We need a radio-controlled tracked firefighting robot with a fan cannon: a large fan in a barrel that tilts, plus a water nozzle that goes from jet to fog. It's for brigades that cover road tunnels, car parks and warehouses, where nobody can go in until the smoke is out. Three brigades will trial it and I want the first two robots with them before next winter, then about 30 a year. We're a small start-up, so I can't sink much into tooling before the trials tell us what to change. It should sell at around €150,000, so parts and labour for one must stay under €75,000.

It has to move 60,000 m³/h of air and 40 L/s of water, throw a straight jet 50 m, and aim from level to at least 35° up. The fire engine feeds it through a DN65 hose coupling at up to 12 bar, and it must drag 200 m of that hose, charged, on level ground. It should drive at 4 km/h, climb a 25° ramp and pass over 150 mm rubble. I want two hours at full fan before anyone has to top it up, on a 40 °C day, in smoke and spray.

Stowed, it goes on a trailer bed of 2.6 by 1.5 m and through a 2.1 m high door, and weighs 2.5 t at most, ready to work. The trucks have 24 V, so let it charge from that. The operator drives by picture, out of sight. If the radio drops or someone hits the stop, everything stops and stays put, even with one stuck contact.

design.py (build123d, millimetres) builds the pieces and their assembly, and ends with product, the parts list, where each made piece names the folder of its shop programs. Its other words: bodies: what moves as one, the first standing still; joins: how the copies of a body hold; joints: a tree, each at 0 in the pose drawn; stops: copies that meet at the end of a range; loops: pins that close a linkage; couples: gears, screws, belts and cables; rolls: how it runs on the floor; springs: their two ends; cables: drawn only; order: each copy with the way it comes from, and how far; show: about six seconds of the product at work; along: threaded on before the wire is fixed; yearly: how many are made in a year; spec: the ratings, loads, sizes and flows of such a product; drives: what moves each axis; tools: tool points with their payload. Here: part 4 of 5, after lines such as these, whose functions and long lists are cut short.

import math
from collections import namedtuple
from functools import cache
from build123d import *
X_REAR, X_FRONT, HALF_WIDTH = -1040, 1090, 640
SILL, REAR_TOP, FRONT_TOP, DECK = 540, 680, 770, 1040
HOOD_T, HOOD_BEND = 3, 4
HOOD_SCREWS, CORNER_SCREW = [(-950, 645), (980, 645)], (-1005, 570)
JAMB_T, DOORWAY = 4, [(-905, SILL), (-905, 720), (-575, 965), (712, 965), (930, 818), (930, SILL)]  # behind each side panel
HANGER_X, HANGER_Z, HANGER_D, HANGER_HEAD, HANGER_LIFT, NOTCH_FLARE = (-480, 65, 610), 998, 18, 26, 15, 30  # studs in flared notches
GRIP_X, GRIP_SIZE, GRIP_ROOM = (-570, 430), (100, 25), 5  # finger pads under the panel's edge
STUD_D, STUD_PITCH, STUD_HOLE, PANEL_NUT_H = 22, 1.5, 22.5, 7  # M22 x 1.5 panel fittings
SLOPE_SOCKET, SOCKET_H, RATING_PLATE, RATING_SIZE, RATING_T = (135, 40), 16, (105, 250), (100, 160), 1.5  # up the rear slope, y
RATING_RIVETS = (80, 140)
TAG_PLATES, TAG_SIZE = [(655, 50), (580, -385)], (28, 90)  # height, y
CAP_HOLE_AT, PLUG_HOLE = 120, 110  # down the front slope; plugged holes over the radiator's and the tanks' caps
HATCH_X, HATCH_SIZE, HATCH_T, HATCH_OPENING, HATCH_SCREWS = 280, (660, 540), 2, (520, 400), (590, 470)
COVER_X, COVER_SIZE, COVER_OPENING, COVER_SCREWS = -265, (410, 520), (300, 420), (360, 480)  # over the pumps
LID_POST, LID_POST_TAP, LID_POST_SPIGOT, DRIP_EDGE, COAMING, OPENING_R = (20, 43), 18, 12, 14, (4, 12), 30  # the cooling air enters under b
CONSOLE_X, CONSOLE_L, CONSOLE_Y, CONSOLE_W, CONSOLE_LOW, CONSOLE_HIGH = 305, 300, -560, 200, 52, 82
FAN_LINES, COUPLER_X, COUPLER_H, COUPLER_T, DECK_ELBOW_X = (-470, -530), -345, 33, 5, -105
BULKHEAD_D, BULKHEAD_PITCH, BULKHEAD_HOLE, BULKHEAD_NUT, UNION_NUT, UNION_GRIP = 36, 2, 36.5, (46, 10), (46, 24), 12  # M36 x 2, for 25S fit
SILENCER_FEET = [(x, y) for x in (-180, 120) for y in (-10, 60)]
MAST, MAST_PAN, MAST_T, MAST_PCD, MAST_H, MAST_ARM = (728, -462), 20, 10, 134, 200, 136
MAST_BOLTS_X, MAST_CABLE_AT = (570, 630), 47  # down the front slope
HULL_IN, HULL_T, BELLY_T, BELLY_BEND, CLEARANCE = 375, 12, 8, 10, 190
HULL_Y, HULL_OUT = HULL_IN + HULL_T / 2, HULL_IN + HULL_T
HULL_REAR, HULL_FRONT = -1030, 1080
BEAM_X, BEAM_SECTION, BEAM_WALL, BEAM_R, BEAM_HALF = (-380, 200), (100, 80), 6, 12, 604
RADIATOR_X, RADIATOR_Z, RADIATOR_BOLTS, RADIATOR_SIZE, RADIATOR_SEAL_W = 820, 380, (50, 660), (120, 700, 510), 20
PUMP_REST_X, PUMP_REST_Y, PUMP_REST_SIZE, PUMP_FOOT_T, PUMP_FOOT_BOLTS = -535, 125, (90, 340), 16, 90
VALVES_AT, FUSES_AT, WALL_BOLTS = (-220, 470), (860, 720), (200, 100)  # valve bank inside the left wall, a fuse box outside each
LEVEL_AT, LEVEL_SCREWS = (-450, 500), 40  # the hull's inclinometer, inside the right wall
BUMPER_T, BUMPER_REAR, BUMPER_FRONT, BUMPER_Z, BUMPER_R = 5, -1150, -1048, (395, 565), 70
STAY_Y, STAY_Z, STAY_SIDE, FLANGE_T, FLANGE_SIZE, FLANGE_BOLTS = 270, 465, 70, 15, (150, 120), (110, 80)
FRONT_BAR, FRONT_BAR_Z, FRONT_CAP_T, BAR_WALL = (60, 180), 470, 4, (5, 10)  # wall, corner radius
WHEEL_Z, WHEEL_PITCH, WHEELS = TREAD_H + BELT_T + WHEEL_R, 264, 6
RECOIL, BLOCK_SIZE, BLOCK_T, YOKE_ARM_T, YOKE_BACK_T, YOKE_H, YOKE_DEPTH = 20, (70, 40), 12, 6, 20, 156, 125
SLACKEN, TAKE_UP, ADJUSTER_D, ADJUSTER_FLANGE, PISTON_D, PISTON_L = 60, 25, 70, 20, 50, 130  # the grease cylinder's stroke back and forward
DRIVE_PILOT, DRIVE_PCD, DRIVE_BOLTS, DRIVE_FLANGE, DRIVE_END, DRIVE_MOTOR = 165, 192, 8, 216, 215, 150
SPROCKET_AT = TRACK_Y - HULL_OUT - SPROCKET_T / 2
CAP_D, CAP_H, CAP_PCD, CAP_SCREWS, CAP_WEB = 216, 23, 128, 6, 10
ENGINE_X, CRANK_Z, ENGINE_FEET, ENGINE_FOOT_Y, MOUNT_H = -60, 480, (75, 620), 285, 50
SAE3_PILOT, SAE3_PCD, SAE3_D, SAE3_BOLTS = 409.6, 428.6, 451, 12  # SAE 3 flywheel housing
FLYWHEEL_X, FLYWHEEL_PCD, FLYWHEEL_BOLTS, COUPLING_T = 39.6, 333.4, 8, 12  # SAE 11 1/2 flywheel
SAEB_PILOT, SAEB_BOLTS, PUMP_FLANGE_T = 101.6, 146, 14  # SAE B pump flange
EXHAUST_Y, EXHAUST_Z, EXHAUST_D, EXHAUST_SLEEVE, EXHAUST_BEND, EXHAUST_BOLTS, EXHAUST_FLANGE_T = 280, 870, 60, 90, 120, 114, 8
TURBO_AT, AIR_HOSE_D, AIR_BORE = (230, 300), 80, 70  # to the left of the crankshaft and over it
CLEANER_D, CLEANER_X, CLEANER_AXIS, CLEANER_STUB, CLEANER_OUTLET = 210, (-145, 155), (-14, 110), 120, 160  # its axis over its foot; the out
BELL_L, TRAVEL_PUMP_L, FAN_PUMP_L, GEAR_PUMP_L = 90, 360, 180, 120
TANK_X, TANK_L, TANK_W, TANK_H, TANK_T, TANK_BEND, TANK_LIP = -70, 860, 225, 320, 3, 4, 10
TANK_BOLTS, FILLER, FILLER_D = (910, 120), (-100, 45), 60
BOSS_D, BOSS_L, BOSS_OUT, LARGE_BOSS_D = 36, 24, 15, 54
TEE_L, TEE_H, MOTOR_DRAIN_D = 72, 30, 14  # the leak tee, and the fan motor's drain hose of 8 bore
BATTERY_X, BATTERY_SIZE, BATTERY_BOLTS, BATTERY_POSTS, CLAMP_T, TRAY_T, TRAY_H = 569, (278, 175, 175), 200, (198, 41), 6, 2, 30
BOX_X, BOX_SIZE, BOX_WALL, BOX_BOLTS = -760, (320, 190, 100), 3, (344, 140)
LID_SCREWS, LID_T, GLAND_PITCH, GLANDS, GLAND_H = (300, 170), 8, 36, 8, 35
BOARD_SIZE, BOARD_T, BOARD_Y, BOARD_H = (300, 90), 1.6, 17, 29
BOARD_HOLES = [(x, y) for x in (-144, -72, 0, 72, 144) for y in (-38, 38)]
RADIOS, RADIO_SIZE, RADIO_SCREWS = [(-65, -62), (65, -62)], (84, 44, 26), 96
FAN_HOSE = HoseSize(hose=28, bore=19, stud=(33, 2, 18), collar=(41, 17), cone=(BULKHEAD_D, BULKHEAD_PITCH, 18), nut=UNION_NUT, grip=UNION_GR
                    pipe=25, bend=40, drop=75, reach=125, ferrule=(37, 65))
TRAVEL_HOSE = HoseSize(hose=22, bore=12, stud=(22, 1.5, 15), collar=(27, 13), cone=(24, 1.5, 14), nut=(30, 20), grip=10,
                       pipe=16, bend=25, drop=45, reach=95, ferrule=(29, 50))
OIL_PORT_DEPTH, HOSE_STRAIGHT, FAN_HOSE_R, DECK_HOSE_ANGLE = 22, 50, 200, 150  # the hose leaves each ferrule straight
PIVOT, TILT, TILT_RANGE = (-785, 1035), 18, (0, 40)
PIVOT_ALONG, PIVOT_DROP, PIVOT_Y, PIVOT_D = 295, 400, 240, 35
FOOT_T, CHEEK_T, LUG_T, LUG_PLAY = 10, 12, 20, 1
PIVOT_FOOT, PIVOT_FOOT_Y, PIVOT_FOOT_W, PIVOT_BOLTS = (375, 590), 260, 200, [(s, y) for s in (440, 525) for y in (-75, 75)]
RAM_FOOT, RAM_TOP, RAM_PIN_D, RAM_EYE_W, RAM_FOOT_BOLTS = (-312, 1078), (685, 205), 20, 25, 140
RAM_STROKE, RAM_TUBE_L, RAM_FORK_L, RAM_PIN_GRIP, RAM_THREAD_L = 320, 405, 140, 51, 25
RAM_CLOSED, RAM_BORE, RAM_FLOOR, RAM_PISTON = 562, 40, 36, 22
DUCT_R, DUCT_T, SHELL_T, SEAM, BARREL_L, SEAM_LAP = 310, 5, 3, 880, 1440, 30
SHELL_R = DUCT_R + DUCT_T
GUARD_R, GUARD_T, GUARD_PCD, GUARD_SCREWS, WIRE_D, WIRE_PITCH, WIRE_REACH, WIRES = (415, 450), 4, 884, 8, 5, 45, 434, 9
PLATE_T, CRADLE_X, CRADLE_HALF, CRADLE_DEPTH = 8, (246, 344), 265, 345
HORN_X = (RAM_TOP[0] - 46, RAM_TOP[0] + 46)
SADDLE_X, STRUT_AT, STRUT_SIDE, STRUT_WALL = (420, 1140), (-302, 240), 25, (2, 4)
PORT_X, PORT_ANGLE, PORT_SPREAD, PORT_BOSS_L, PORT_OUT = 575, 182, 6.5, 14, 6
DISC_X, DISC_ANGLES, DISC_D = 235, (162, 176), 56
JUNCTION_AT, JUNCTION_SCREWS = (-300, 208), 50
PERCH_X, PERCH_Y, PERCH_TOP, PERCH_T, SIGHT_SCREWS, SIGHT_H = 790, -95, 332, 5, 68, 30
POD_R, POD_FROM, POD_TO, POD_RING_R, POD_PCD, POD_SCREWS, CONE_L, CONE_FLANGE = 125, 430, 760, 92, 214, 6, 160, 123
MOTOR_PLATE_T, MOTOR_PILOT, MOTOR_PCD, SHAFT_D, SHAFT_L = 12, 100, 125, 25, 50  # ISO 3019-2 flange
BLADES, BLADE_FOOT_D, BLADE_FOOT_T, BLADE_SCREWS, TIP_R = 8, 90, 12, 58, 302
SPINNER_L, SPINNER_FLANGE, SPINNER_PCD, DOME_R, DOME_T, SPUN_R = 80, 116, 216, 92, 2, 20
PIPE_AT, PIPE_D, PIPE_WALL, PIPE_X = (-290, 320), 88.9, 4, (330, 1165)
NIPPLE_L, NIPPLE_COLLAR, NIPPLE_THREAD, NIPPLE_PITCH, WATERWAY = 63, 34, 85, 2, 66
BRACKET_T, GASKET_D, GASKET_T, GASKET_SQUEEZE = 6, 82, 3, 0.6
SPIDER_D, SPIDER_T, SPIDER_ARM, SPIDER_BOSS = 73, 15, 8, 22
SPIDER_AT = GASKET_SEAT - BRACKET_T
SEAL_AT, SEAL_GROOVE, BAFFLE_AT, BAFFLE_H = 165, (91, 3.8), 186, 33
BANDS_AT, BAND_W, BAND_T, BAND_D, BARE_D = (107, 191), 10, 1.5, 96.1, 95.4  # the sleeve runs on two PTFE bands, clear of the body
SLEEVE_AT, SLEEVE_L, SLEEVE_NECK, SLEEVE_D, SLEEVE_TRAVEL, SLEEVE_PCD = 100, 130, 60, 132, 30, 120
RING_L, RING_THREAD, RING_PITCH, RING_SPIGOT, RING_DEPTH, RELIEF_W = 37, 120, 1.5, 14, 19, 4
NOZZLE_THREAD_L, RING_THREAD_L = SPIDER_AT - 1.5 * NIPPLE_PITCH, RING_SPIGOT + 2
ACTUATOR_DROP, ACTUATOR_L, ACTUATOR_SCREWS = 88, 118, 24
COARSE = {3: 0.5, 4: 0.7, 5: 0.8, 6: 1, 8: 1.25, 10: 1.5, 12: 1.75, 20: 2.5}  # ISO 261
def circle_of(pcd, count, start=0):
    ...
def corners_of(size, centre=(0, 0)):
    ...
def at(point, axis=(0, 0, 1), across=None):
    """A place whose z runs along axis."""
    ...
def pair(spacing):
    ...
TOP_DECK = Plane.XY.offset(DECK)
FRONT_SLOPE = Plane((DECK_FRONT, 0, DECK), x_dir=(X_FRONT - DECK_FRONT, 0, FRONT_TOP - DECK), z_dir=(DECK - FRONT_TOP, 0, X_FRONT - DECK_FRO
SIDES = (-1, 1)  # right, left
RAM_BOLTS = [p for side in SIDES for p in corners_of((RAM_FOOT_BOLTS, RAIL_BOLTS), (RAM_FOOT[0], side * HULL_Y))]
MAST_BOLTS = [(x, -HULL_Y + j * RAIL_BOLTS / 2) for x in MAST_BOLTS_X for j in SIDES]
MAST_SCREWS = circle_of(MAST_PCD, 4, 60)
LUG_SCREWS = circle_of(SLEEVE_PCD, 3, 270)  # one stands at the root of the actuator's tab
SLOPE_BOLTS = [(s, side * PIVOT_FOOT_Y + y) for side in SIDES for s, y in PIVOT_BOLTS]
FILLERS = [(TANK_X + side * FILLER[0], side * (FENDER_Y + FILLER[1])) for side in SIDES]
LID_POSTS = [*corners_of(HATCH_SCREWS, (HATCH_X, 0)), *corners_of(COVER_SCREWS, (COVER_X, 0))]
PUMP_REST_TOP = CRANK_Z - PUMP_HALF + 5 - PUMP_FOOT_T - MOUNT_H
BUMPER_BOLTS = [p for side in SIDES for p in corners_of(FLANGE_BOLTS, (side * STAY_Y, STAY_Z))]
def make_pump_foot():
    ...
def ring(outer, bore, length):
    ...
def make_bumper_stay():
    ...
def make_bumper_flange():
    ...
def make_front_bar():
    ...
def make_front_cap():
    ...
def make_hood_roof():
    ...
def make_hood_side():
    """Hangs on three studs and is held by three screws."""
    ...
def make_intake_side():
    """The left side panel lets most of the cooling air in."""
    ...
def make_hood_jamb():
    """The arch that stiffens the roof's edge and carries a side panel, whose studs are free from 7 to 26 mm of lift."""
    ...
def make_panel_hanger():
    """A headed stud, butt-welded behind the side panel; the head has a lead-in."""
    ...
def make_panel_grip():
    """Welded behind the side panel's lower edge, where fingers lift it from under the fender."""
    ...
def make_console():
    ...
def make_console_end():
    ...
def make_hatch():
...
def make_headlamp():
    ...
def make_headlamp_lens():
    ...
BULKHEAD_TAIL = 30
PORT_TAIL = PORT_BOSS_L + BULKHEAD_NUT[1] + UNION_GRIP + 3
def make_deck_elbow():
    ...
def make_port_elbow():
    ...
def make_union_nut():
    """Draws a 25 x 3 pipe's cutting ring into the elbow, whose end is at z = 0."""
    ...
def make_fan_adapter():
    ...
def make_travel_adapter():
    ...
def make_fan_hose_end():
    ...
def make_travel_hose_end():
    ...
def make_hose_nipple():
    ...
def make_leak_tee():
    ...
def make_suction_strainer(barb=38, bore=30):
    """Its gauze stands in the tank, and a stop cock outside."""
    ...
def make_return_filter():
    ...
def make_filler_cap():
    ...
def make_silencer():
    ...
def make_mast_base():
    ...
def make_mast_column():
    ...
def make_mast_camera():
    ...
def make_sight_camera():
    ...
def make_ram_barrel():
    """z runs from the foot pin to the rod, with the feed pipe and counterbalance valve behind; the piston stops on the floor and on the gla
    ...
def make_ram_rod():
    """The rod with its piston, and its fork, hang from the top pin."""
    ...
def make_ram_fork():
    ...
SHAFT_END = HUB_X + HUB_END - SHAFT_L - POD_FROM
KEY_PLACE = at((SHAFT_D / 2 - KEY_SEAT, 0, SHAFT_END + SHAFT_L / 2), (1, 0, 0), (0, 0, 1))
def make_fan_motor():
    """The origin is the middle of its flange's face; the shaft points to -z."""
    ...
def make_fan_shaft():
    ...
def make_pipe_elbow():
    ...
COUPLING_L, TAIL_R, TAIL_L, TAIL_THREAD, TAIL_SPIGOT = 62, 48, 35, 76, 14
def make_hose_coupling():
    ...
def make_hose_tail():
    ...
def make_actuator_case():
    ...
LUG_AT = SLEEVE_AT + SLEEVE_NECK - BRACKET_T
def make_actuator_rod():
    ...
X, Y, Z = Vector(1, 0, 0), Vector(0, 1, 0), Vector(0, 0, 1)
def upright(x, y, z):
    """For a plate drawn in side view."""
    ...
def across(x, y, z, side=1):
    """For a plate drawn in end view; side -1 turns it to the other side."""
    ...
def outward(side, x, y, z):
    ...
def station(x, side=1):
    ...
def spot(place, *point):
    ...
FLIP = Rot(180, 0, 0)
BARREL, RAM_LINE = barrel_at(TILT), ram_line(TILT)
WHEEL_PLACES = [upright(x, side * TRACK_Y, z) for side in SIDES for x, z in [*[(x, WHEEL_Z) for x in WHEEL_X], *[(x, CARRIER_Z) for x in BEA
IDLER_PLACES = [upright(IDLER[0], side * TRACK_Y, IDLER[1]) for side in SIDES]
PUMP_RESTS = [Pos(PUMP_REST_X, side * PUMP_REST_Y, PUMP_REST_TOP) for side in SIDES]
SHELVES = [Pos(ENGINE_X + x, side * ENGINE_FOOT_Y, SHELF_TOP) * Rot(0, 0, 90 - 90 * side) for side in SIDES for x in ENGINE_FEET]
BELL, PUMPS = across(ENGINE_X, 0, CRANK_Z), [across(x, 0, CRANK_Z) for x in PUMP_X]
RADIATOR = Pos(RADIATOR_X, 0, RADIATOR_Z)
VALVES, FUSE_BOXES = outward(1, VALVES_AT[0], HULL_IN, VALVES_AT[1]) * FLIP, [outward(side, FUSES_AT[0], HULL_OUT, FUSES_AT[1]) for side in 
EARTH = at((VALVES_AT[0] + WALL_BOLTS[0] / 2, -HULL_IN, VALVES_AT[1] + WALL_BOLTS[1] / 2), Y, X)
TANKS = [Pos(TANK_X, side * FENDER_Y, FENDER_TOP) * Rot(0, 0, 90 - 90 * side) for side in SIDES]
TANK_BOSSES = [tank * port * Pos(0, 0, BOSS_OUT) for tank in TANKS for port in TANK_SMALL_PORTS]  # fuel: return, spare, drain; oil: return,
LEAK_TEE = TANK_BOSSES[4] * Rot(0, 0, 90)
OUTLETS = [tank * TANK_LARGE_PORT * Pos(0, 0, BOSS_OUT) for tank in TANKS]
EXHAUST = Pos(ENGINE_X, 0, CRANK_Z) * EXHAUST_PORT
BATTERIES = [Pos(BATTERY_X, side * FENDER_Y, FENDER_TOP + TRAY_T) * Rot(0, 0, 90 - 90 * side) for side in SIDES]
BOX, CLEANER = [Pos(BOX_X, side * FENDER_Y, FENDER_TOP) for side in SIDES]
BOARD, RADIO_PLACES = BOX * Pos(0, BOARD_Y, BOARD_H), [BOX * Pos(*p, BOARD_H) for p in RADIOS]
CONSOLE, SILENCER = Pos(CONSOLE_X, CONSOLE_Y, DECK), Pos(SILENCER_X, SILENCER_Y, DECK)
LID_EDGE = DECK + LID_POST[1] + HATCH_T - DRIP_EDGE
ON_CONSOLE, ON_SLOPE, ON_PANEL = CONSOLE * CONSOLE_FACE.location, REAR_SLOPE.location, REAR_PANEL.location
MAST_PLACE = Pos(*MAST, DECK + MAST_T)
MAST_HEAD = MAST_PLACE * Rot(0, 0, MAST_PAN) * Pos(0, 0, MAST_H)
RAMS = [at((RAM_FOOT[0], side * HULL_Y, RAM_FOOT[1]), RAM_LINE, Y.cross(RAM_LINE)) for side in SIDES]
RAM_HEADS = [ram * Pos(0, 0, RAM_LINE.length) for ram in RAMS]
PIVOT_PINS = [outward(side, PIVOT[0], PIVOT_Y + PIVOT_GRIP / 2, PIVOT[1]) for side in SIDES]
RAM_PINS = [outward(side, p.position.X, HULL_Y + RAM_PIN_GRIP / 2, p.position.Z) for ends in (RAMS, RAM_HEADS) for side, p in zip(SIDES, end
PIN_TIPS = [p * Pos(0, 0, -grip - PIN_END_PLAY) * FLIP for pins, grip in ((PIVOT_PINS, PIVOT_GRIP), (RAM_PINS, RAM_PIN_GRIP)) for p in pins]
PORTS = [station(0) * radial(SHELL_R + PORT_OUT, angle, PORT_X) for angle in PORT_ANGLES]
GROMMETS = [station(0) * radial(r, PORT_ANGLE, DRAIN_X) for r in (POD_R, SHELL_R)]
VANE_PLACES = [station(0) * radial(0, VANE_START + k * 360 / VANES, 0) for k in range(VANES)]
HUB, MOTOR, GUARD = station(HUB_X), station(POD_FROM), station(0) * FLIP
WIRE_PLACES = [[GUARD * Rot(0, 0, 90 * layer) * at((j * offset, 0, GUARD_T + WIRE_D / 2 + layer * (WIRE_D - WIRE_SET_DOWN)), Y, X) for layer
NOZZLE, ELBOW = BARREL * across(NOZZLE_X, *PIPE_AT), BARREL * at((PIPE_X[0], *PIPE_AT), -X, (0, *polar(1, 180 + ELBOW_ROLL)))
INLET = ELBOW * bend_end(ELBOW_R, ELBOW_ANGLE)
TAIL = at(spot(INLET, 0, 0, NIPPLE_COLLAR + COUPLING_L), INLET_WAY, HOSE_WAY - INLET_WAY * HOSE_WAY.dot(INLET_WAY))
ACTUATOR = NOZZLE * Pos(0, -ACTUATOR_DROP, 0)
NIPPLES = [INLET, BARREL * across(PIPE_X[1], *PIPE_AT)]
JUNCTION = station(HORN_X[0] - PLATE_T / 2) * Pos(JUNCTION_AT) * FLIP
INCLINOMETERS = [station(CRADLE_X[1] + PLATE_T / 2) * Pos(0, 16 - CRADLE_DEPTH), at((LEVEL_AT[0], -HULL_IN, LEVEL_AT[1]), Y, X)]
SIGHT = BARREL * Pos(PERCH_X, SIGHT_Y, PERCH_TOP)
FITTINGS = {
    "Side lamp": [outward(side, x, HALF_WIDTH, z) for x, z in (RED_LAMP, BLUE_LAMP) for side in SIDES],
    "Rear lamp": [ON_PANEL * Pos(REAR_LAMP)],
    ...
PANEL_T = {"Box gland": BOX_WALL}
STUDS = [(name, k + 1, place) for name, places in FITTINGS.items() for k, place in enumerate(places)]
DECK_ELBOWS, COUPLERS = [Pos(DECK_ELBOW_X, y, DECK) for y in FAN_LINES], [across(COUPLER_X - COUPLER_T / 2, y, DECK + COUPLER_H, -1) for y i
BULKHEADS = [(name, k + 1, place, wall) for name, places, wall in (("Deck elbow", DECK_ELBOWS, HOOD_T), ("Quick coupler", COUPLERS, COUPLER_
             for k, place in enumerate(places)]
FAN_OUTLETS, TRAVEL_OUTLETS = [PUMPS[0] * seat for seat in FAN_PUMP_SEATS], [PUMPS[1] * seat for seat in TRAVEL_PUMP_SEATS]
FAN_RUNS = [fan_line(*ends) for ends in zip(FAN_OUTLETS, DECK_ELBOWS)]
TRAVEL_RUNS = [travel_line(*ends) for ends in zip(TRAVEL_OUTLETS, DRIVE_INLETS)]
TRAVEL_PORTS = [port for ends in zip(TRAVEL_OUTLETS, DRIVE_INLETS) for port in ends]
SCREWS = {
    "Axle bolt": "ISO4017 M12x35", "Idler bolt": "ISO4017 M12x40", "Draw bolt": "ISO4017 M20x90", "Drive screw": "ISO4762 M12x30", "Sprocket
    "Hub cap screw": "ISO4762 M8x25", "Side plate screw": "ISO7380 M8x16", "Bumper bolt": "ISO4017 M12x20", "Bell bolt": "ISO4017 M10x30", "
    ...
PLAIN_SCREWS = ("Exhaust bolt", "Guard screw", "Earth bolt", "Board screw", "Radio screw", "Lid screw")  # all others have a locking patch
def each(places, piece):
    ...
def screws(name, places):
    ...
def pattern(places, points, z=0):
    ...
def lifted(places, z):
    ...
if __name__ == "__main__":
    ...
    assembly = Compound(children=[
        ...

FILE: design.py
        *each([across(BUMPER_REAR + BUMPER_T, side * STAY_Y, STAY_Z) for side in SIDES], make_bumper_stay()),  # Bumper stay
        *each([across(x, side * STAY_Y, STAY_Z) for x in (HULL_REAR - FLANGE_T / 2, HULL_FRONT + FLANGE_T / 2) for side in SIDES], make_bumper_flange()),  # Bumper flange
        upright(HULL_FRONT + FLANGE_T + FRONT_BAR[0] / 2, 0, FRONT_BAR_Z) * make_front_bar(),  # Front bar-1
        *each([upright(HULL_FRONT + FLANGE_T + FRONT_BAR[0] / 2, side * (HALF_WIDTH - FRONT_CAP_T / 2), FRONT_BAR_Z) for side in SIDES], make_front_cap()),  # Front cap
        *screws("Bumper bolt", [across(x + way * BELLY_T, y, z, way) for x, way in ((HULL_REAR, 1), (HULL_FRONT, -1)) for y, z in BUMPER_BOLTS]),  # Bumper bolt

        *each(SHELVES + PUMP_RESTS, make_engine_mount()),  # Engine mount
        Pos(ENGINE_X, 0, CRANK_Z) * make_engine(),  # Engine-1
        *screws("Engine bolt", lifted(SHELVES + PUMP_RESTS, MOUNT_H + PUMP_FOOT_T)),  # Engine bolt
        BELL * make_bell_housing(),  # Bell housing-1
        BELL * make_flywheel_coupling(),  # Flywheel coupling-1
        *screws("Flywheel bolt", [place * FLIP for place in pattern([BELL], circle_of(FLYWHEEL_PCD, FLYWHEEL_BOLTS), FLYWHEEL_X - COUPLING_T)]),  # Flywheel bolt
        *screws("Bell bolt", [place * FLIP for place in pattern([BELL], circle_of(SAE3_PCD, SAE3_BOLTS, 15), -12)]),  # Bell bolt
        PUMPS[0] * make_fan_pump(),  # Fan pump-1
        PUMPS[1] * make_travel_pump(),  # Travel pump-1
        PUMPS[2] * make_gear_pump(),  # Gear pump-1
        *screws("Pump bolt", [place * FLIP for place in pattern(PUMPS, PUMP_HOLES, -PUMP_FLANGE_T)]),  # Pump bolt
        Pos(PUMP_REST_X, 0, PUMP_REST_TOP + MOUNT_H) * make_pump_foot(),  # Pump foot-1
        *screws("Pump foot bolt", [at((PUMP_REST_X, y, PUMP_REST_TOP + MOUNT_H), -Z) for y, _ in pair(PUMP_FOOT_BOLTS)]),  # Pump foot bolt
        *each(FAN_OUTLETS, make_fan_adapter()),  # Fan adapter
        *each([end for *ends, _ in FAN_RUNS for end in ends], make_fan_hose_end()),  # Fan hose end
        *each(TRAVEL_PORTS, make_travel_adapter()),  # Travel adapter
        *each([end for ends in TRAVEL_RUNS for end in ends], make_travel_hose_end()),  # Travel hose end
        EXHAUST * make_exhaust_hose(),  # Exhaust hose-1
        *screws("Exhaust bolt", pattern([EXHAUST], pair(EXHAUST_BOLTS), EXHAUST_FLANGE_T)),  # Exhaust bolt
        RADIATOR * make_radiator(),  # Radiator-1
        RADIATOR * make_radiator_seal(),  # Radiator seal-1
        *screws("Radiator bolt", pattern([RADIATOR], corners_of(RADIATOR_BOLTS), 6)),  # Radiator bolt
        FUSE_BOXES[0] * make_fuse_box(),  # Fuse box-1
        FUSE_BOXES[1] * make_fuse_box(),  # Main fuse-1
        VALVES * make_valve_bank(),  # Valve bank-1
        *screws("Wall bolt", pattern([*FUSE_BOXES, VALVES], corners_of(WALL_BOLTS), 6)),  # Wall bolt
        EARTH * make_earth_lug(),  # Earth lug-1
        *screws("Earth bolt", lifted([EARTH], 2)),  # Earth bolt
        *each(TANKS, make_tank_wrap()),  # Tank wrap
        *each(TANKS, make_tank_back()),  # Tank back
        *each(pattern(TANKS, [FILLER], TANK_H), make_filler_neck()),  # Filler neck
        *each(pattern(TANKS, [FILLER], TANK_H + NECK_L), make_filler_cap()),  # Filler cap
        *each(lifted(TANK_BOSSES, -BOSS_L), make_weld_boss()),  # Weld boss
        *each(lifted(OUTLETS, -BOSS_L), make_outlet_boss()),  # Outlet boss
        OUTLETS[0] * make_suction_strainer(10, 7),  # Fuel strainer-1
        OUTLETS[1] * make_suction_strainer(),  # Suction strainer-1
        *each([TANK_BOSSES[k] for k in (1, 2, 5)], make_tank_plug()),  # Tank plug
        TANK_BOSSES[0] * make_hose_nipple(),  # Hose nipple-1
        LEAK_TEE * make_leak_tee(),  # Leak tee-1
        TANK_BOSSES[3] * make_return_filter(),  # Return filter-1
        *screws("Fender bolt", [*pattern(TANKS, corners_of(TANK_BOLTS), TANK_T), *pattern([BOX, CLEANER], corners_of(BOX_BOLTS), BOX_WALL)]),  # Fender bolt
        CLEANER * make_air_cleaner(),  # Air cleaner-1
        *each([place * FLIP for place in lifted(BATTERIES, TRAY_H - TRAY_T)], make_battery_tray()),  # Battery tray
        *each(BATTERIES, make_battery()),  # Battery
        *each(lifted(BATTERIES, BATTERY_SIZE[2]), make_battery_clamp()),  # Battery clamp
        *screws("Battery bolt", pattern(BATTERIES, [(0, j * BATTERY_BOLTS / 2) for j in SIDES], BATTERY_SIZE[2] + CLAMP_T)),  # Battery bolt

        BOX * make_control_box(),  # Control box-1
        BOX * Pos(0, 0, BOX_SIZE[2]) * make_control_lid(),  # Control lid-1
        *screws("Lid screw", pattern([BOX], corners_of(LID_SCREWS), BOX_SIZE[2] + LID_T)),  # Lid screw
        BOARD * make_controller_board(),  # Controller board-1
        *screws("Board screw", pattern([BOARD], BOARD_HOLES, BOARD_T)),  # Board screw
        RADIO_PLACES[0] * eared_box(RADIO_SIZE, RADIO_SCREWS, 4),  # Radio receiver-1
        RADIO_PLACES[1] * eared_box(RADIO_SIZE, RADIO_SCREWS, 4),  # Video transmitter-1
        *screws("Radio screw", pattern(RADIO_PLACES, pair(RADIO_SCREWS), 3)),  # Radio screw

        Pos() * make_hood_roof(),  # Hood roof-1
        upright(0, HOOD_T / 2 - HALF_WIDTH, 0) * make_hood_side(),  # Hood side-1
        upright(0, HALF_WIDTH - HOOD_T / 2, 0) * make_intake_side(),  # Intake side-1
        *each([upright(0, side * (HALF_WIDTH - HOOD_T - JAMB_T / 2), 0) for side in SIDES], make_hood_jamb()),  # Hood jamb
        *each([outward(side, x, HALF_WIDTH - HOOD_T, HANGER_Z) for side in SIDES for x in HANGER_X], make_panel_hanger()),  # Panel hanger
        *each([Pos(x, side * (HALF_WIDTH - HOOD_T), SILL) * Rot(0, 0, 90 - 90 * side) for side in SIDES for x in GRIP_X], make_panel_grip()),  # Panel grip
        Pos(COVER_X, 0, LID_EDGE) * make_pump_cover(),  # Pump cover-1
        Pos(COVER_X, 0, DECK) * make_cover_coaming(),  # Cover coaming-1
        Pos(HATCH_X, 0, DECK) * make_hatch_coaming(),  # Hatch coaming-1
        *each(pattern([TOP_DECK.location], LID_POSTS), make_lid_post()),  # Lid post
        *each([*pattern([TOP_DECK.location], FILLERS), FRONT_SLOPE.location * Pos(CAP_HOLE_AT, 0)], make_deck_plug()),  # Deck plug
        *screws("Cover screw", pattern([TOP_DECK.location], LID_POSTS[4:], LID_POST[1] + HATCH_T)),  # Cover screw
        FRONT_SLOPE.location * Pos(MAST_CABLE_AT, MAST[1]) * grommet(HOOD_T, 15, 25),  # Hood grommet-1
        *each([outward(side, x, HALF_WIDTH, z) for side in SIDES for x, z in HOOD_SCREWS], ring(30, 10.5, 2.5)),  # Hood washer
        *screws("Hood screw", [outward(side, x, HALF_WIDTH + 2.5, z) for side in SIDES for x, z in HOOD_SCREWS]),  # Hood screw
        *screws("Corner screw", [outward(side, CORNER_SCREW[0], HALF_WIDTH, CORNER_SCREW[1]) for side in SIDES]),  # Corner screw
        CONSOLE * make_console(),  # Console-1
        *each([CONSOLE * across(j * (CONSOLE_L - HOOD_T) / 2, 0, 0) for j in SIDES], make_console_end()),  # Console end
        across(COUPLER_X, sum(FAN_LINES) / 2, DECK) * make_coupler_plate(),  # Coupler plate-1
        Pos(HATCH_X, 0, LID_EDGE) * make_hatch(),  # Hatch-1
        *screws("Hatch screw", pattern([TOP_DECK.location], LID_POSTS[:4], LID_POST[1] + HATCH_T)),  # Hatch screw
        ON_SLOPE * Pos(RATING_PLATE) * make_rating_plate(),  # Rating plate-1
        *each(pattern([ON_PANEL], TAG_PLATES), make_tag_plate()),  # Tag plate
        *each(pattern([ON_SLOPE], corners_of(RATING_RIVETS, RATING_PLATE), RATING_T), make_rivet()),  # Rivet
        SILENCER * make_silencer(),  # Silencer-1
        *screws("Silencer bolt", [place * FLIP for place in pattern([SILENCER], SILENCER_FEET, -HOOD_T)]),  # Silencer bolt
        *each(FITTINGS["Side lamp"], make_side_lamp()),  # Side lamp
        *each(FITTINGS["Side lamp"][:2], make_side_lens()),  # Red lens
        *each(FITTINGS["Side lamp"][2:], make_side_lens()),  # Blue lens
        *each(FITTINGS["Rear lamp"], make_rear_lamp()),  # Rear lamp
        *each(FITTINGS["Rear lamp"], make_rear_lens()),  # Rear lens
        *each(FITTINGS["Headlamp"], make_headlamp()),  # Headlamp
        *each(FITTINGS["Headlamp"], make_headlamp_lens()),  # Headlamp lens
        *each(FITTINGS["Isolator"], make_isolator()),  # Isolator
        *each(FITTINGS["Remote socket"], make_socket()),  # Remote socket
        *each(FITTINGS["Charging socket"], make_charging_socket()),  # Charging socket
        *each(FITTINGS["Oil take-off"], make_take_off()),  # Oil take-off
        *each(FITTINGS["Stop button"], make_stop_button()),  # Stop button
        *each(FITTINGS["Key switch"], make_key_switch()),  # Key switch
        *each(FITTINGS["Selector"], make_selector()),  # Selector
        *each(FITTINGS["Pilot lamp"], make_pilot_lamp()),  # Pilot lamp
        *each(DECK_ELBOWS, make_deck_elbow()),  # Deck elbow
        *each(FITTINGS["Deck gland"], make_gland()),  # Deck gland
        *each(FITTINGS["Aerial"], make_aerial()),  # Aerial
        *each(COUPLERS, make_quick_coupler()),  # Quick coupler
        *each(FITTINGS["Box gland"], make_gland()),  # Box gland
        *each([place * Pos(0, 0, -PANEL_T.get(name, HOOD_T) - PANEL_NUT_H) for name, _, place in STUDS], nut(STUD_D, 27, PANEL_NUT_H)),  # Panel nut
        *each([place * Pos(0, 0, -wall - BULKHEAD_NUT[1]) for _, _, place, wall in BULKHEADS], nut(BULKHEAD_D, *BULKHEAD_NUT)),  # Bulkhead nut
        Pos(*MAST, DECK) * make_mast_plate(),  # Mast plate-1
        MAST_PLACE * make_mast_base(),  # Mast base-1
        MAST_PLACE * Rot(0, 0, MAST_PAN) * make_mast_column(),  # Mast column-1
        MAST_HEAD * make_mast_camera(),  # Mast camera-1
        *screws("Mast screw", pattern([MAST_PLACE], MAST_SCREWS, 8)),  # Mast screw

        *each([ON_SLOPE * Pos(0, side * PIVOT_FOOT_Y) for side in SIDES], make_pivot_foot()),  # Pivot foot
        *each([upright(PIVOT[0], side * PIVOT_Y + j * (PIVOT_GRIP - CHEEK_T) / 2, PIVOT[1]) for side in SIDES for j in SIDES], make_pivot_cheek()),  # Pivot cheek
        *each([ON_SLOPE * across(PIVOT_FOOT[0] + 25, side * (PIVOT_Y + PIVOT_GRIP / 2), FOOT_T, side) for side in SIDES], make_pivot_gusset()),  # Pivot gusset
        *each([Pos(RAM_FOOT[0], side * HULL_Y, DECK) for side in SIDES], make_ram_foot()),  # Ram foot
        *each([upright(RAM_FOOT[0], side * HULL_Y + j * (RAM_PIN_GRIP - CHEEK_T) / 2, RAM_FOOT[1]) for side in SIDES for j in SIDES], make_ram_cheek()),  # Ram cheek
        *screws("Deck bolt", [*pattern([ON_SLOPE], SLOPE_BOLTS, FOOT_T), *pattern([TOP_DECK.location], RAM_BOLTS + MAST_BOLTS, FOOT_T)]),  # Deck bolt
        *each(PIVOT_PINS, make_pivot_pin()),  # Pivot pin
        *each(RAM_PINS, make_ram_pin()),  # Ram pin
        *each([*PIN_TIPS[:2], HUB * Pos(0, 0, HUB_FLOOR) * FLIP], make_large_keeper()),  # Large keeper
        *each(PIN_TIPS[2:], make_small_keeper()),  # Small keeper
        *screws("Keeper bolt", lifted(PIN_TIPS, KEEPER_T)),  # Keeper bolt
        *each(RAMS, make_ram_barrel()),  # Ram barrel
        *each(RAM_HEADS, make_ram_rod()),  # Ram rod
        *each(RAM_HEADS, make_ram_fork()),  # Ram fork

        station(0) * make_fan_shell(),  # Fan shell-1
        station(0) * make_muzzle_shell(),  # Muzzle shell-1
        station(0) * make_lip(),  # Lip-1
        station(0) * make_flare(),  # Flare-1
        station(SHELL_T / 2) * make_rim_hoop(),  # Rim hoop-1
        station(0) * make_pod(),  # Pod-1
        *each([MOTOR, station(POD_TO - PLATE_T)], make_pod_ring()),  # Pod ring
        station(POD_TO) * make_tail_cone(),  # Tail cone-1
        *screws("Cone screw", pattern([station(POD_TO)], circle_of(POD_PCD, POD_SCREWS), DOME_T)),  # Cone screw
        *each(VANE_PLACES, make_vane()),  # Vane
        *each([station(x) for x in CRADLE_X], make_cradle()),  # Cradle
        *each([upright(PIVOT[0], side * PIVOT_Y, PIVOT[1]) * Rot(0, 0, TILT) for side in SIDES], make_pivot_lug()),  # Pivot lug
        *each([outward(side, PIVOT[0], PIVOT_Y - LUG_T / 2, PIVOT[1]) for side in SIDES], make_pivot_bush()),  # Pivot bush
        *each([station(x) for x in HORN_X], make_pipe_horn()),  # Pipe horn
        *each([station(x, -1) for x in HORN_X], make_plain_horn()),  # Plain horn
        *each([BARREL * upright(RAM_TOP[0], side * HULL_Y, RAM_TOP[1]) for side in SIDES], make_ram_lug()),  # Ram lug
        *each(lifted(RAM_PINS[2:], -(RAM_PIN_GRIP + LUG_T) / 2), make_ram_bush()),  # Ram bush
        station(SADDLE_X[0]) * make_rear_saddle(),  # Rear saddle-1
        station(SADDLE_X[1]) * make_front_saddle(),  # Front saddle-1
        station(HORN_X[1] + PLATE_T / 2) * Pos(STRUT_AT) * make_pipe_strut(),  # Pipe strut-1
        BARREL * Pos(PERCH_X, 0, 0) * make_sight_perch(),  # Sight perch-1
        SIGHT * make_sight_camera(),  # Sight camera-1
        JUNCTION * eared_box((36, 50, 40), JUNCTION_SCREWS, 5),  # Junction box-1
        *each(INCLINOMETERS, eared_box((26, 26, 20), LEVEL_SCREWS, 5)),  # Inclinometer
        *screws("Sensor screw", [*pattern([JUNCTION], pair(JUNCTION_SCREWS), 3), *pattern([SIGHT * Rot(0, 0, 90)], pair(SIGHT_SCREWS), 4), *pattern(INCLINOMETERS, pair(LEVEL_SCREWS), 3)]),  # Sensor screw
        *each([station(0) * radial(SHELL_R, angle, DISC_X) for angle in DISC_ANGLES], make_barrel_reflector()),  # Barrel reflector
        *each(GROMMETS, grommet(DUCT_T, MOTOR_DRAIN_D + 1, 23)),  # Grommet
        *each(lifted(PORTS, -PORT_BOSS_L), make_port_boss()),  # Port boss
        *each(PORTS, make_port_elbow()),  # Port elbow
        *each(lifted(PORTS, -PORT_TAIL), make_union_nut()),  # Union nut
        GUARD * make_guard_ring(),  # Guard ring-1
        *each(WIRE_PLACES[0], make_guard_wire(0)),  # Guard wire A
        *each(WIRE_PLACES[1], make_guard_wire(1)),  # Guard wire B
        *each(WIRE_PLACES[2], make_guard_wire(2)),  # Guard wire C
        *each(WIRE_PLACES[3], make_guard_wire(3)),  # Guard wire D
        *each(WIRE_PLACES[4], make_guard_wire(4)),  # Guard wire E
        *each(WIRE_PLACES[5], make_guard_wire(5)),  # Guard wire F
        *each(WIRE_PLACES[6], make_guard_wire(6)),  # Guard wire G
        *each(WIRE_PLACES[7], make_guard_wire(7)),  # Guard wire H
        *each(WIRE_PLACES[8], make_guard_wire(8)),  # Guard wire I
        *screws("Guard screw", pattern([GUARD], circle_of(GUARD_PCD, GUARD_SCREWS, 22.5), GUARD_T)),  # Guard screw
        *each(pattern([station(SHELL_T)], circle_of(GUARD_PCD, GUARD_SCREWS, 22.5)), nut(6, height=7)),  # Guard nut

        MOTOR * Pos(0, 0, -MOTOR_PLATE_T) * make_motor_plate(),  # Motor plate-1
        MOTOR * make_fan_motor(),  # Fan motor-1
        MOTOR * make_fan_shaft(),  # Fan shaft-1
        MOTOR * KEY_PLACE * make_key(),  # Key-1
        *screws("Motor screw", pattern([MOTOR * FLIP], circle_of(MOTOR_PCD, 4, 45), MOTOR_PLATE_T)),  # Motor screw
        *screws("Pod screw", pattern([MOTOR * FLIP], circle_of(POD_PCD, POD_SCREWS), MOTOR_PLATE_T)),  # Pod screw
        HUB * make_fan_hub(),  # Fan hub-1
        *each([HUB * seat for seat in BLADE_SEATS], make_fan_blade()),  # Fan blade
        *screws("Blade screw", pattern([HUB * seat for seat in BLADE_SEATS], BLADE_HOLES, BLADE_FOOT_T)),  # Blade screw
        *screws("Shaft screw", [HUB * Pos(0, 0, HUB_FLOOR - KEEPER_T) * FLIP]),  # Shaft screw
        *screws("Balance screw", [HUB * seat for seat in BALANCE_DRAWN]),  # Balance screw
        HUB * FLIP * make_spinner(),  # Spinner-1
        *screws("Spinner screw", pattern([HUB * FLIP], circle_of(SPINNER_PCD, 4, -22.5), DOME_T)),  # Spinner screw

        BARREL * across(PIPE_X[0], *PIPE_AT) * make_water_pipe(),  # Water pipe-1
        ELBOW * make_pipe_elbow(),  # Pipe elbow-1
        *each(NIPPLES, make_pipe_nipple()),  # Pipe nipple
        INLET * Pos(0, 0, NIPPLE_COLLAR) * make_hose_coupling(),  # Hose coupling-1
        TAIL * make_hose_tail(),  # Hose tail-1
        NOZZLE * Pos(0, 0, -BRACKET_T) * make_actuator_bracket(),  # Actuator bracket-1
        ACTUATOR * make_actuator_case(),  # Actuator case-1
        ACTUATOR * make_actuator_rod(),  # Actuator rod-1
        *screws("Actuator screw", pattern([ACTUATOR * FLIP], pair(ACTUATOR_SCREWS), BRACKET_T)),  # Actuator screw
        *each(lifted(NIPPLES, NIPPLE_L + (GASKET_T - GASKET_SQUEEZE) / 2), make_gasket()),  # Gasket
        NOZZLE * make_nozzle_body(),  # Nozzle body-1
        NOZZLE * Pos(0, 0, SPIDER_AT) * make_spider(),  # Spider-1
        *screws("Spider screw", [NOZZLE * Pos(0, 0, SPIDER_AT) * FLIP]),  # Spider screw
        NOZZLE * Pos(0, 0, SPIDER_AT + SPIDER_T) * make_baffle_stem(),  # Baffle stem-1
        NOZZLE * Pos(0, 0, BAFFLE_AT) * make_baffle(),  # Baffle-1
        *screws("Baffle screw", [NOZZLE * Pos(0, 0, BAFFLE_AT + BAFFLE_H)]),  # Baffle screw
        NOZZLE * Pos(0, 0, SEAL_AT) * make_o_ring(),  # Sleeve seal-1
        *each([NOZZLE * Pos(0, 0, z - BAND_W / 2) for z in BANDS_AT], make_guide_band()),  # Guide band
        NOZZLE * Pos(0, 0, SLEEVE_AT) * make_nozzle_sleeve(),  # Nozzle sleeve-1
        NOZZLE * Pos(0, 0, SLEEVE_AT + SLEEVE_L - RING_SPIGOT) * make_nozzle_ring(),  # Nozzle ring-1
        NOZZLE * Pos(0, 0, LUG_AT) * make_sleeve_lug(),  # Sleeve lug-1
        *screws("Lug screw", [place * FLIP for place in pattern([NOZZLE], LUG_SCREWS, LUG_AT)]),  # Lug screw
        *screws("Rod screw", [ACTUATOR * Pos(0, 0, LUG_AT + BRACKET_T)]),  # Rod screw
    ])


# ================================================================ pieces
RED, BLACK, YELLOW = "#f02c0c paint", "black paint", "#d8c820 paint"
S235, S355, S304, AL6061 = "mild steel S235", "structural steel S355", "stainless steel 304", "aluminium 6061-T6"
WIRE_NAMES = [f"Guard wire {letter}" for letter in "ABCDEFGHI"]
MADE = [
    (S235, BLACK, ["Belly", "Hull side", "Cross beam", "Carrier cheek"]),
    (S355, BLACK, ["Track frame", "Idler cheek"]),
    (S235, BLACK, ["Spring wall", "Fender", "Fender gusset", "Hood post", "Deck rail", "Pivot beam",
                 "Engine shelf", "Shelf rib", "Radiator shelf", "Air baffle", "Pump shelf", "Pump leg", "Stand-off", "Short stand-off", "Battery tray"]),
    (S235, BLACK, ["Yoke arm", "Yoke back", "Spring seat", "Tank wrap", "Tank back", "Filler neck", "Weld boss", "Outlet boss", "Battery clamp", "Pump foot", "Rim hoop"]),
    (S235, RED, ["Side plate", "Bumper skin", "Bumper plate", "Bumper stay", "Bumper flange", "Front bar", "Front cap", "Hood roof", "Hood side", "Hood jamb", "Panel hanger", "Panel grip", "Console",
                 "Console end", "Coupler plate", "Hatch coaming", "Cover coaming", "Lid post", "Pump cover", "Hatch", "Mast plate", "Pivot foot", "Pivot cheek", "Pivot gusset", "Ram foot", "Ram cheek", "Fan shell", "Muzzle shell",
                 "Lip", "Pod", "Pod ring", "Vane", "Cradle", "Pivot lug", "Pipe horn", "Plain horn", "Ram lug", "Rear saddle", "Front saddle", "Pipe strut", "Sight perch", "Port boss"]),
    ("steel DC01", RED, ["Flare", "Tail cone"]),
    (S235, YELLOW, ["Guard ring", *WIRE_NAMES]),
    (S235, "zinc steel", ["Large keeper", "Small keeper", "Motor plate"]),
    ("steel C45", BLACK, ["Road wheel", "Idler"]),
    ("steel C45", "zinc steel", ["Axle"]),
    ("alloy steel 42CrMo4", "zinc steel", ["Pivot pin", "Ram pin"]),
    ("wear steel 450 HB", BLACK, ["Sprocket", "Slide block"]),
    ("spring steel", BLACK, ["Recoil spring"]),
    ("phosphor bronze", "bronze", ["Pivot bush", "Ram bush"]),
    (S304, RED, ["Water pipe", "Pipe nipple"]),
    (S304, "stainless steel", ["Axle spacer", "Rating plate", "Tag plate", "Rubbing strip", "Spider", "Baffle stem", "Baffle"]),
    (AL6061, BLACK, ["Hub cap"]),
    (AL6061, "black anodised", ["Nozzle body", "Nozzle sleeve", "Actuator bracket", "Sleeve lug"]),
    (AL6061, "aluminium", ["Fan hub", "Nozzle ring"]),
    ("aluminium A356", "dark grey paint", ["Fan blade"]),
    ("aluminium 5052-H32", "dark grey paint", ["Spinner"]),
    ("FR4", "green plastic", ["Controller board"]),
    (S235, RED, ["Intake side"]),
]
pieces = {name: {"folder": name.lower().replace(" ", "_").replace("-", ""), "material": material, "finish": finish} for material, finish, names in MADE for name in names}


def thread(male, d, start, end, pitch=None):
    return {"male": male, "d": d, "pitch": pitch or COARSE[d], "from": list(start), "to": list(end)}


def tapped(d, points, start, end):
    return [thread(False, d, (*p, start), (*p, end)) for p in points]


def axial(male, d, pitch, start, end):
    return [thread(male, d, (0, 0, start), (0, 0, end), pitch)]


def stud(tail=18):
    return axial(True, STUD_D, STUD_PITCH, 0, -tail)


def bulkhead(tail):
    return axial(True, BULKHEAD_D, BULKHEAD_PITCH, 0, -tail)


def port_threads(seats, size):
    d, pitch, _ = size.stud
    return [thread(False, d, seat.position, spot(seat, 0, 0, -OIL_PORT_DEPTH), pitch) for seat in seats]


def adapter_threads(size):
    (*stud_thread, stud_l), (_, collar), (*cone_thread, cone_l) = size.stud, size.collar, size.cone
    return axial(True, *stud_thread, 0, -stud_l) + axial(True, *cone_thread, collar, collar + cone_l)


def swivel_thread(size):
    return axial(False, *size.cone[:2], 0, -size.grip)


def unit(name, material, finish, grams, threads=()):
    return {"bought": name, "material": material, "finish": finish, "grams": grams, **({"threads": list(threads)} if threads else {})}


for name, threads in {
    "Pipe nipple": axial(True, NIPPLE_THREAD, NIPPLE_PITCH, NIPPLE_L, NIPPLE_COLLAR + RELIEF_W),
    "Nozzle body": axial(False, NIPPLE_THREAD, NIPPLE_PITCH, 0, NOZZLE_THREAD_L),
    "Nozzle sleeve": axial(True, RING_THREAD, RING_PITCH, SLEEVE_L, SLEEVE_L - RING_SPIGOT + RELIEF_W),
    "Nozzle ring": axial(False, RING_THREAD, RING_PITCH, 0, RING_THREAD_L),
    "Yoke back": axial(False, 20, 2.5, -YOKE_BACK_T / 2, YOKE_BACK_T / 2),
    "Outlet boss": axial(False, BULKHEAD_D, BULKHEAD_PITCH, 0, BOSS_L),
}.items():
    pieces[name]["threads"] = threads

TRAVEL_DRIVE = "hydraulic travel drive, 18 cm3 piston motor, 25:1 planetary gearbox, spring brake, disconnect for towing, speed pickup, 2000 Nm"
ADJUSTER = f"grease track adjuster, {PISTON_D} piston, {SLACKEN + TAKE_UP} stroke, 30 kN, with spring flange"
RAM = f"hydraulic cylinder 40/25 x {RAM_STROKE}, eye and fork for 20 mm pins, {RAM_CLOSED} between pins when closed, 180 bar, with counterbalance valve"
FAN_MOTOR = "hydraulic piston motor 28 cm3, 350 bar, 3500 rpm, ISO 3019-2 flange 100, keyed shaft 25, anti-cavitation valve, 8 L/min flushing valve"
PAN_TILT = "pan-tilt head with two servo motors on worm gears, slip ring and zoom camera, IP67, 24 V 30 W"
ACTUATOR_UNIT = "linear actuator 24 V 12 W, 30 mm stroke, 400 N, self-locking, end switches, IP67"
COUPLING = "fire hose quick coupling DN65, 16 bar, with swivel hose tail"
BEARING = "deep groove ball bearing 6305-2RS C3, 25 x 62 x 17"
ROLLER_BEARING = "spherical roller bearing 21305, 25 x 62 x 17"
SIDE_LAMP, WORK_LAMP, HEAD_LAMP = "LED marker lamp 24 V 3 W with plug", "LED work lamp 24 V 18 W", "LED headlamp 24 V 24 W"
pieces |= {name: {"bought": size if name in PLAIN_SCREWS else f"{size} with locking patch"} for name, size in SCREWS.items()}
pieces["Side plate screw"]["finish"] = RED

for name in ("Spider screw", "Baffle screw", "Exhaust bolt"):
    pieces[name] |= {"material": "stainless steel 316", "finish": "stainless steel"}
pieces |= {
    "Guard nut": {"bought": "ISO7040 M6"},
    "Rivet": {"bought": f"RIVET 4x{RATING_T + HOOD_T}"},
    "Sleeve seal": {"bought": "ORING 91x3", "material": "rubber EPDM"},
    "Bearing inner ring": unit(BEARING, "bearing steel 100Cr6", "bright steel", 130),
    "Bearing outer ring": unit(BEARING, "bearing steel 100Cr6", "bright steel", 100),
    "Roller bearing inner ring": unit(ROLLER_BEARING, "bearing steel 100Cr6", "bright steel", 160),
    "Roller bearing outer ring": unit(ROLLER_BEARING, "bearing steel 100Cr6", "bright steel", 120),
    "Wheel seal": unit("rotary shaft seal 35 x 62 x 7, type AS, nbr", "rubber", "black rubber", 30),
    "Axle washer": unit("hardened clamping washer DIN6340 13 x 35 x 5", "steel", "zinc steel", 32),
    "Grease cylinder": unit(ADJUSTER, "steel", BLACK, 8000, axial(False, 20, 2.5, RECOIL, RECOIL + 60) + [thread(False, 12, GREASE_PORT.position, spot(GREASE_PORT, 0, 0, -16), 1.5)]),
    "Grease piston": unit(ADJUSTER, "steel, hard chromed", "chrome", 2050, axial(True, 20, 2.5, 0, YOKE_BACK_T - 2)),
    "Grease valve": unit("track adjuster fill and release valve M12 x 1.5 with grease nipple", "stainless steel", "chrome", 45, axial(True, 12, 1.5, 0, -12)),
    "Guide band": unit(f"PTFE guide band {BAND_W} x {BAND_T}, scarf-cut", "PTFE", "brown plastic", 10) | {"flexible": True},
    "Tank plug": unit("screw plug DIN908 M22x1.5 with captive seal", "steel", "zinc steel", 51, stud(14)),
    "Deck plug": unit(f"blanking grommet for a {PLUG_HOLE} mm hole, 3 mm panel", "rubber EPDM", "#f02c0c plastic", 36) | {"flexible": True},
    "Radiator seal": unit("self-adhesive foam sealing strip, 20 wide", "EPDM foam", "black rubber", 150),
    "Barrel reflector": unit("self-adhesive reflective disc 56 mm", "PVC", "white plastic", 3),
    "Bulkhead nut": unit("bulkhead lock nut M36 x 2", "steel", "zinc steel", 65, axial(False, BULKHEAD_D, BULKHEAD_PITCH, 0, BULKHEAD_NUT[1])),
    "Union nut": unit("union nut 25S, M36 x 2, with cutting ring", "steel", "zinc steel", 200, axial(False, BULKHEAD_D, BULKHEAD_PITCH, 0, UNION_GRIP)),
    "Earth lug": unit("tubular cable lug 35 mm2, M8", "copper", "tin", 16),
    "Hood washer": unit("large washer ISO7093 M10, 30 x 2.5", "stainless steel", "chrome", 12),
    "Key": unit("parallel key DIN6885 A 8 x 7 x 40, steel C45", "steel C45", "bright steel", 16.83),
    "Hood grommet": unit("rubber grommet for a 20 mm hole, 20 x 15, 3 mm panel", "rubber", "black rubber", 2.2) | {"flexible": True},
    "Grommet": unit("rubber grommet for a 20 mm hole, 20 x 15, 5 mm panel", "rubber", "black rubber", 1.9) | {"flexible": True},
    "Panel nut": unit("panel nut M22 x 1.5", "brass", "nickel", 14, axial(False, STUD_D, STUD_PITCH, 0, PANEL_NUT_H)),
    "Track": unit("rubber track 230 x 72 x 58, steel cored, flame retardant", "rubber", "black rubber", 72000),
    "Drive motor": unit(TRAVEL_DRIVE, "cast iron", BLACK, 21000, tapped(12, circle_of(DRIVE_PCD, DRIVE_BOLTS), 0, 22) + port_threads(DRIVE_SEATS, TRAVEL_HOSE)),
    "Drive hub": unit(TRAVEL_DRIVE, "cast iron", BLACK, 17000, tapped(10, circle_of(DRIVE_PCD, DRIVE_BOLTS), SPROCKET_AT, SPROCKET_AT - 20) + tapped(8, circle_of(CAP_PCD, CAP_SCREWS), DRIVE_END, DRIVE_END - 18)),
    "Reflector": unit("self-adhesive reflector 56 mm", "acrylic", "white plastic", 8),
    "Engine": unit("diesel engine, 4 cylinders, 3.8 L turbo, 74 kW at 2600 rpm, SAE 3, 24 V starter and alternator, speed pickup, water separator", "cast iron", "dark grey paint", 300000,
                   [thread(False, 10, (0, *p), (22, *p)) for p in circle_of(SAE3_PCD, SAE3_BOLTS, 15)]
                   + [thread(False, 10, (FLYWHEEL_X, *p), (FLYWHEEL_X + 18, *p)) for p in circle_of(FLYWHEEL_PCD, FLYWHEEL_BOLTS)]
                   + [thread(False, 8, spot(EXHAUST_PORT, *p, 0), spot(EXHAUST_PORT, *p, -14)) for p in pair(EXHAUST_BOLTS)]),
    "Exhaust hose": unit(f"flexible stainless exhaust bellows hose {EXHAUST_D} mm with flange, in a 15 mm insulating sleeve", "stainless steel", "aluminium", 2200),
    "Engine mount": unit("rubber buffer mount 75 x 50 M12, stud and tapped hole", "steel and rubber", "black rubber", 520, axial(True, 12, 1.75, 0, -20) + axial(False, 12, 1.75, MOUNT_H, MOUNT_H - 18)),
    "Bell housing": unit("pump mounting bell SAE 3 to SAE B", "cast iron", "dark grey paint", 17000, tapped(12, PUMP_HOLES, -BELL_L, 22 - BELL_L)),
    "Flywheel coupling": unit("flexible flywheel coupling SAE 11 1/2, 400 Nm, hub splined SAE B-B", "steel", "steel", 5000),
    "Travel pump": unit("tandem closed-circuit piston pump 2 x 18 cm3, 300 bar, SAE B, proportional solenoids 24 V 0.8 A", "cast iron", "blue paint", 48000,
                        tapped(12, PUMP_HOLES, -TRAVEL_PUMP_L, 22 - TRAVEL_PUMP_L) + [thread(False, 12, p, Vector(p) + Y * 22) for p in PUMP_PADS] + port_threads(TRAVEL_PUMP_SEATS, TRAVEL_HOSE)),
    "Fan pump": unit("closed-circuit piston pump 42 cm3, 350 bar, SAE B-B shaft, 250 Nm through drive, 8 L/min flushing valve, proportional solenoid 24 V 0.8 A", "cast iron", "blue paint", 30000,
                     tapped(12, PUMP_HOLES, -FAN_PUMP_L, 22 - FAN_PUMP_L) + port_threads(FAN_PUMP_SEATS, FAN_HOSE)),
    "Fan adapter": unit("straight port adapter 25S, M36 x 2 to M33 x 2 ISO 6149-2, with captive seal, 400 bar", "steel", "zinc steel", 340, adapter_threads(FAN_HOSE)),
    "Travel adapter": unit("straight port adapter 16S, M24 x 1.5 to M22 x 1.5 ISO 6149-2, with captive seal, 400 bar", "steel", "zinc steel", 120, adapter_threads(TRAVEL_HOSE)),
    "Fan hose end": unit("crimped hose elbow 90 degrees DKOS 25S, 3/4 inch, with its nut M36 x 2 and ferrule, 400 bar", "steel", "zinc steel", 800, swivel_thread(FAN_HOSE)),
    "Travel hose end": unit("crimped hose elbow 90 degrees DKOS 16S, 1/2 inch, with its nut M24 x 1.5 and ferrule, 400 bar", "steel", "zinc steel", 340, swivel_thread(TRAVEL_HOSE)),
    "Gear pump": unit("gear pump 16 cm3, 200 bar, SAE B", "cast iron", "blue paint", 6000),
    "Radiator": unit("radiator and oil cooler pack with fan shroud and cold oil bypass, 80 kW", "aluminium", BLACK, 44000),
    "Valve bank": unit("hydraulic oil valve bank 24 V 0.8 A: proportional tilt spool behind a 6 L/min priority flow control, solenoid sections for brake release and take-off, relief and charge valves",
                       "cast iron", "steel", 9000),
    "Fuse box": unit("fuse and relay box 24 V, 60 A, IP65", "PA6", "black plastic", 1100),
    "Main fuse": unit("battery fuse box 24 V, IP65, with a 300 A main fuse, an 80 A alternator fuse and a 25 A charging fuse", "PA6", "black plastic", 1100),
    "Filler cap": unit("vented filler cap M60 x 2", "steel", RED, 190, axial(False, FILLER_D, 2, 3 - NECK_THREAD_L, 0)),
    "Hose nipple": unit("hose fitting M22 x 1.5 with ferrule", "steel", "zinc steel", 160, stud()),
    "Leak tee": unit("adjustable hose tee M22 x 1.5, 16 bore", "steel", "zinc steel", 310, stud()),
    "Suction strainer": unit("tank outlet M36 x 2 with strainer and stop cock, 30 bore", "steel", "zinc steel", 520, bulkhead(18)),
    "Fuel strainer": unit("tank outlet M36 x 2 with strainer and stop cock, 7 bore", "steel", "zinc steel", 640, bulkhead(18)),
    "Return filter": unit("spin-on return filter 10 um with head, M22 x 1.5", "steel", "white paint", 1500, stud()),
    "Air cleaner": unit(f"dry air cleaner {CLEANER_D} mm with foot, {AIR_BORE} mm stubs, 6.5 m3/min", "PP", "black plastic", 4400),
    "Battery": unit("lead-acid starter battery 12 V 72 Ah, case LB3", "PP", "black plastic", 17000),
    "Control box": unit("die-cast enclosure IP65, 320 x 190 x 108, with sealed lid", "aluminium", "grey paint", 1900,
                        tapped(5, corners_of(LID_SCREWS), BOX_SIZE[2], BOX_SIZE[2] - 16) + tapped(3, [(x, y + BOARD_Y) for x, y in BOARD_HOLES], BOARD_H, BOX_WALL)
                        + tapped(4, [(x + j * RADIO_SCREWS / 2, y) for x, y in RADIOS for j in SIDES], BOARD_H, BOX_WALL)),
    "Control lid": unit("lid with seal for die-cast enclosure 320 x 190", "aluminium", "grey paint", 900),
    "Radio receiver": unit("radio control receiver 24 V 2 W, 433 MHz, with two stop contacts", "aluminium", "black paint", 180),
    "Video transmitter": unit("video transmitter 24 V 8 W, two channels", "aluminium", "aluminium", 200),
    "Silencer": unit("stainless exhaust silencer 180 x 470 with feet", "stainless steel", "polished stainless steel", 8500, tapped(8, SILENCER_FEET, 0, 10)),
    "Side lamp": unit(SIDE_LAMP, "PC", "dark grey plastic", 150, stud(16)),
    "Red lens": unit(SIDE_LAMP, "PC", "#b00818 plastic", 50),
    "Blue lens": unit(SIDE_LAMP, "PC", "#1850e0 plastic", 50),
    "Rear lamp": unit(WORK_LAMP, "aluminium", BLACK, 520, stud()),
    "Rear lens": unit(WORK_LAMP, "PC", "chrome", 110),
    "Headlamp": unit(HEAD_LAMP, "aluminium", "dark grey paint", 700, stud()),
    "Headlamp lens": unit(HEAD_LAMP, "PC", "white plastic", 50),
    "Isolator": unit("battery isolator 24 V 250 A with lever", "PA6", "black plastic", 220, stud(30)),
    "Remote socket": unit("capped socket for the cable remote, IP67", "brass", "dark grey paint", 70, stud()),
    "Charging socket": unit("flat charging socket with flap, 24 V 20 A, IP67", "brass", "chrome", 150, stud()),
    "Oil take-off": unit("bulkhead quick coupler 1/2 inch, 250 bar", "steel", "chrome", 260, stud()),
    "Stop button": unit("emergency stop button 22 mm, 2 NC, 24 V 6 A", "PA6", "red plastic", 60, stud(30)),
    "Key switch": unit("key switch 22 mm, off and on, 24 V 6 A", "brass", "chrome", 70, stud(30)),
    "Selector": unit("selector switch 22 mm, 24 V 6 A", "PA6", "black plastic", 45, stud(30)),
    "Pilot lamp": unit("pilot lamp 22 mm, 24 V 0.5 W", "PC", "white plastic", 25, stud(30)),
    "Deck elbow": unit("bulkhead hose elbow 25S, M36 x 2, 19 bore, 400 bar", "steel", "brass", 720, bulkhead(BULKHEAD_TAIL)),
    "Port elbow": unit("bulkhead hose elbow 25S, M36 x 2, 19 bore, 400 bar, long ferrule", "steel", "chrome", 860, bulkhead(PORT_TAIL)),
    "Deck gland": unit("cable gland M22 x 1.5", "brass", "nickel", 45, stud(13)),
    "Box gland": unit("cable gland M22 x 1.5", "brass", "nickel", 45, stud(13)),
    "Aerial": unit("dual-band stub aerial, panel mount", "PA6", "black plastic", 90, stud()),
    "Quick coupler": unit("bulkhead quick coupler 3/4 inch, 350 bar, M36 x 2, both halves", "steel", "chrome", 1500, bulkhead(BULKHEAD_TAIL)),
    "Mast base": unit(PAN_TILT, "aluminium", BLACK, 900),
    "Mast column": unit(PAN_TILT, "aluminium", BLACK, 3200),
    "Mast camera": unit(PAN_TILT, "aluminium", BLACK, 2100),
    "Sight camera": unit("bullet camera IP68, 24 V 3 W, with foot", "aluminium", BLACK, 380),
    "Junction box": unit("sealed junction box, 4 ports, IP67", "PA6", "black plastic", 90),
    "Inclinometer": unit("damped two-axis inclinometer for wall mounting, 24 V, 0.5 to 4.5 V out, IP67", "PA6", "black plastic", 40),
    "Ram barrel": unit(RAM, "steel", RED, 4300),
    "Ram rod": unit(RAM, "steel, hard chromed", "chrome", 1450, axial(True, 20, 1.5, RAM_THREAD_L - RAM_FORK_L, -RAM_FORK_L)),
    "Ram fork": unit(RAM, "steel", RED, 1400, axial(False, 20, 1.5, -RAM_FORK_L, RAM_THREAD_L + 5 - RAM_FORK_L)),
    "Fan motor": unit(FAN_MOTOR, "cast iron", "blue paint", 11400, tapped(10, circle_of(MOTOR_PCD, 4, 45), 0, 18)),
    "Fan shaft": unit(FAN_MOTOR, "steel", "steel", 600, axial(False, 8, 1.25, SHAFT_END, SHAFT_END + 22)),
    "Pipe elbow": unit("butt-weld elbow 45 degrees, long radius, 88.9 x 4", S304, RED, 760),
    "Hose coupling": unit(COUPLING, "aluminium", "aluminium", 900, axial(False, NIPPLE_THREAD, NIPPLE_PITCH, 0, NIPPLE_L - NIPPLE_COLLAR)
                          + axial(False, TAIL_THREAD, 2, COUPLING_L, COUPLING_L - TAIL_SPIGOT)),
    "Hose tail": unit(COUPLING, "aluminium", "#e8e6dc paint", 450, axial(True, TAIL_THREAD, 2, -TAIL_SPIGOT, 0)),
    "Gasket": unit("flat sealing ring 82 x 66 x 3", "rubber EPDM", "black rubber", 7),
    "Actuator case": unit(ACTUATOR_UNIT, "aluminium", "dark grey paint", 330, tapped(5, pair(ACTUATOR_SCREWS), 0, 12)),
    "Actuator rod": unit(ACTUATOR_UNIT, "stainless steel", "chrome", 40, axial(False, 6, 1, LUG_AT, LUG_AT - 14)),
}


# ================================================================ bodies, joints and joins
def copies(name, first, last=None):
    return [f"{name}-{k}" for k in range(first, (last or first) + 1)]


def batch(name, size, k):
    """The k-th batch (from 0) of so many copies."""
    return copies(name, size * k + 1, size * k + size)


def ones(*names):
    return [f"{name}-1" for name in names]


def joined(how, firsts, seconds):
    return [[a, b, how] for a in firsts for b in seconds]


SIDE_NAMES, PER_SIDE = ("right", "left"), WHEELS + len(BEAM_X)
WHEEL_NAMES = [f"{side} {'road wheel' if k < WHEELS else 'carrier'} {k % WHEELS + 1}" for side in SIDE_NAMES for k in range(PER_SIDE)] + [f"{side} idler" for side in SIDE_NAMES]
WHEEL_COPIES = copies("Road wheel", 1, 2 * PER_SIDE) + copies("Idler", 1, 2)
GUARD_WIRES = [copies(name, 1, 4) for name in WIRE_NAMES]
SIDE_PANELS = ones("Hood side", "Intake side")


def bearing_rings(which, k):
    """The k-th wheel's two inner or outer rings; the idlers take the recoil on roller bearings, packed with grease."""
    name, first = ("Bearing", 0) if k < len(WHEEL_PLACES) else ("Roller bearing", len(WHEEL_PLACES))
    return batch(f"{name} {which} ring", 2, k - first)


bodies = {"chassis": ["Belly-1"]}
joints, joins, couples, stops, springs, loops, drives = [], [], [], [], [], [], []
for k, (name, copy, place) in enumerate(zip(WHEEL_NAMES, WHEEL_COPIES, WHEEL_PLACES + IDLER_PLACES)):
    s = int(place.position.Y > 0)
    bodies[name] = [copy, *bearing_rings("outer", k), *batch("Wheel seal", 2, k)]
    joints.append({"name": name, "type": "hinge", "on": f"{SIDE_NAMES[s]} yoke" if "idler" in name else "chassis", "moves": name, "at": place.position, "axis": Y})
    joins += joined("press", [copy], bearing_rings("outer", k) + batch("Wheel seal", 2, k)) + joined("press", batch("Axle", 1, k), bearing_rings("inner", k))
    couples.append({"follows": name, "drive": f"{SIDE_NAMES[s]} track", "between": [copy, f"Sprocket-{s + 1}"], "belt": f"Track-{s + 1}"})
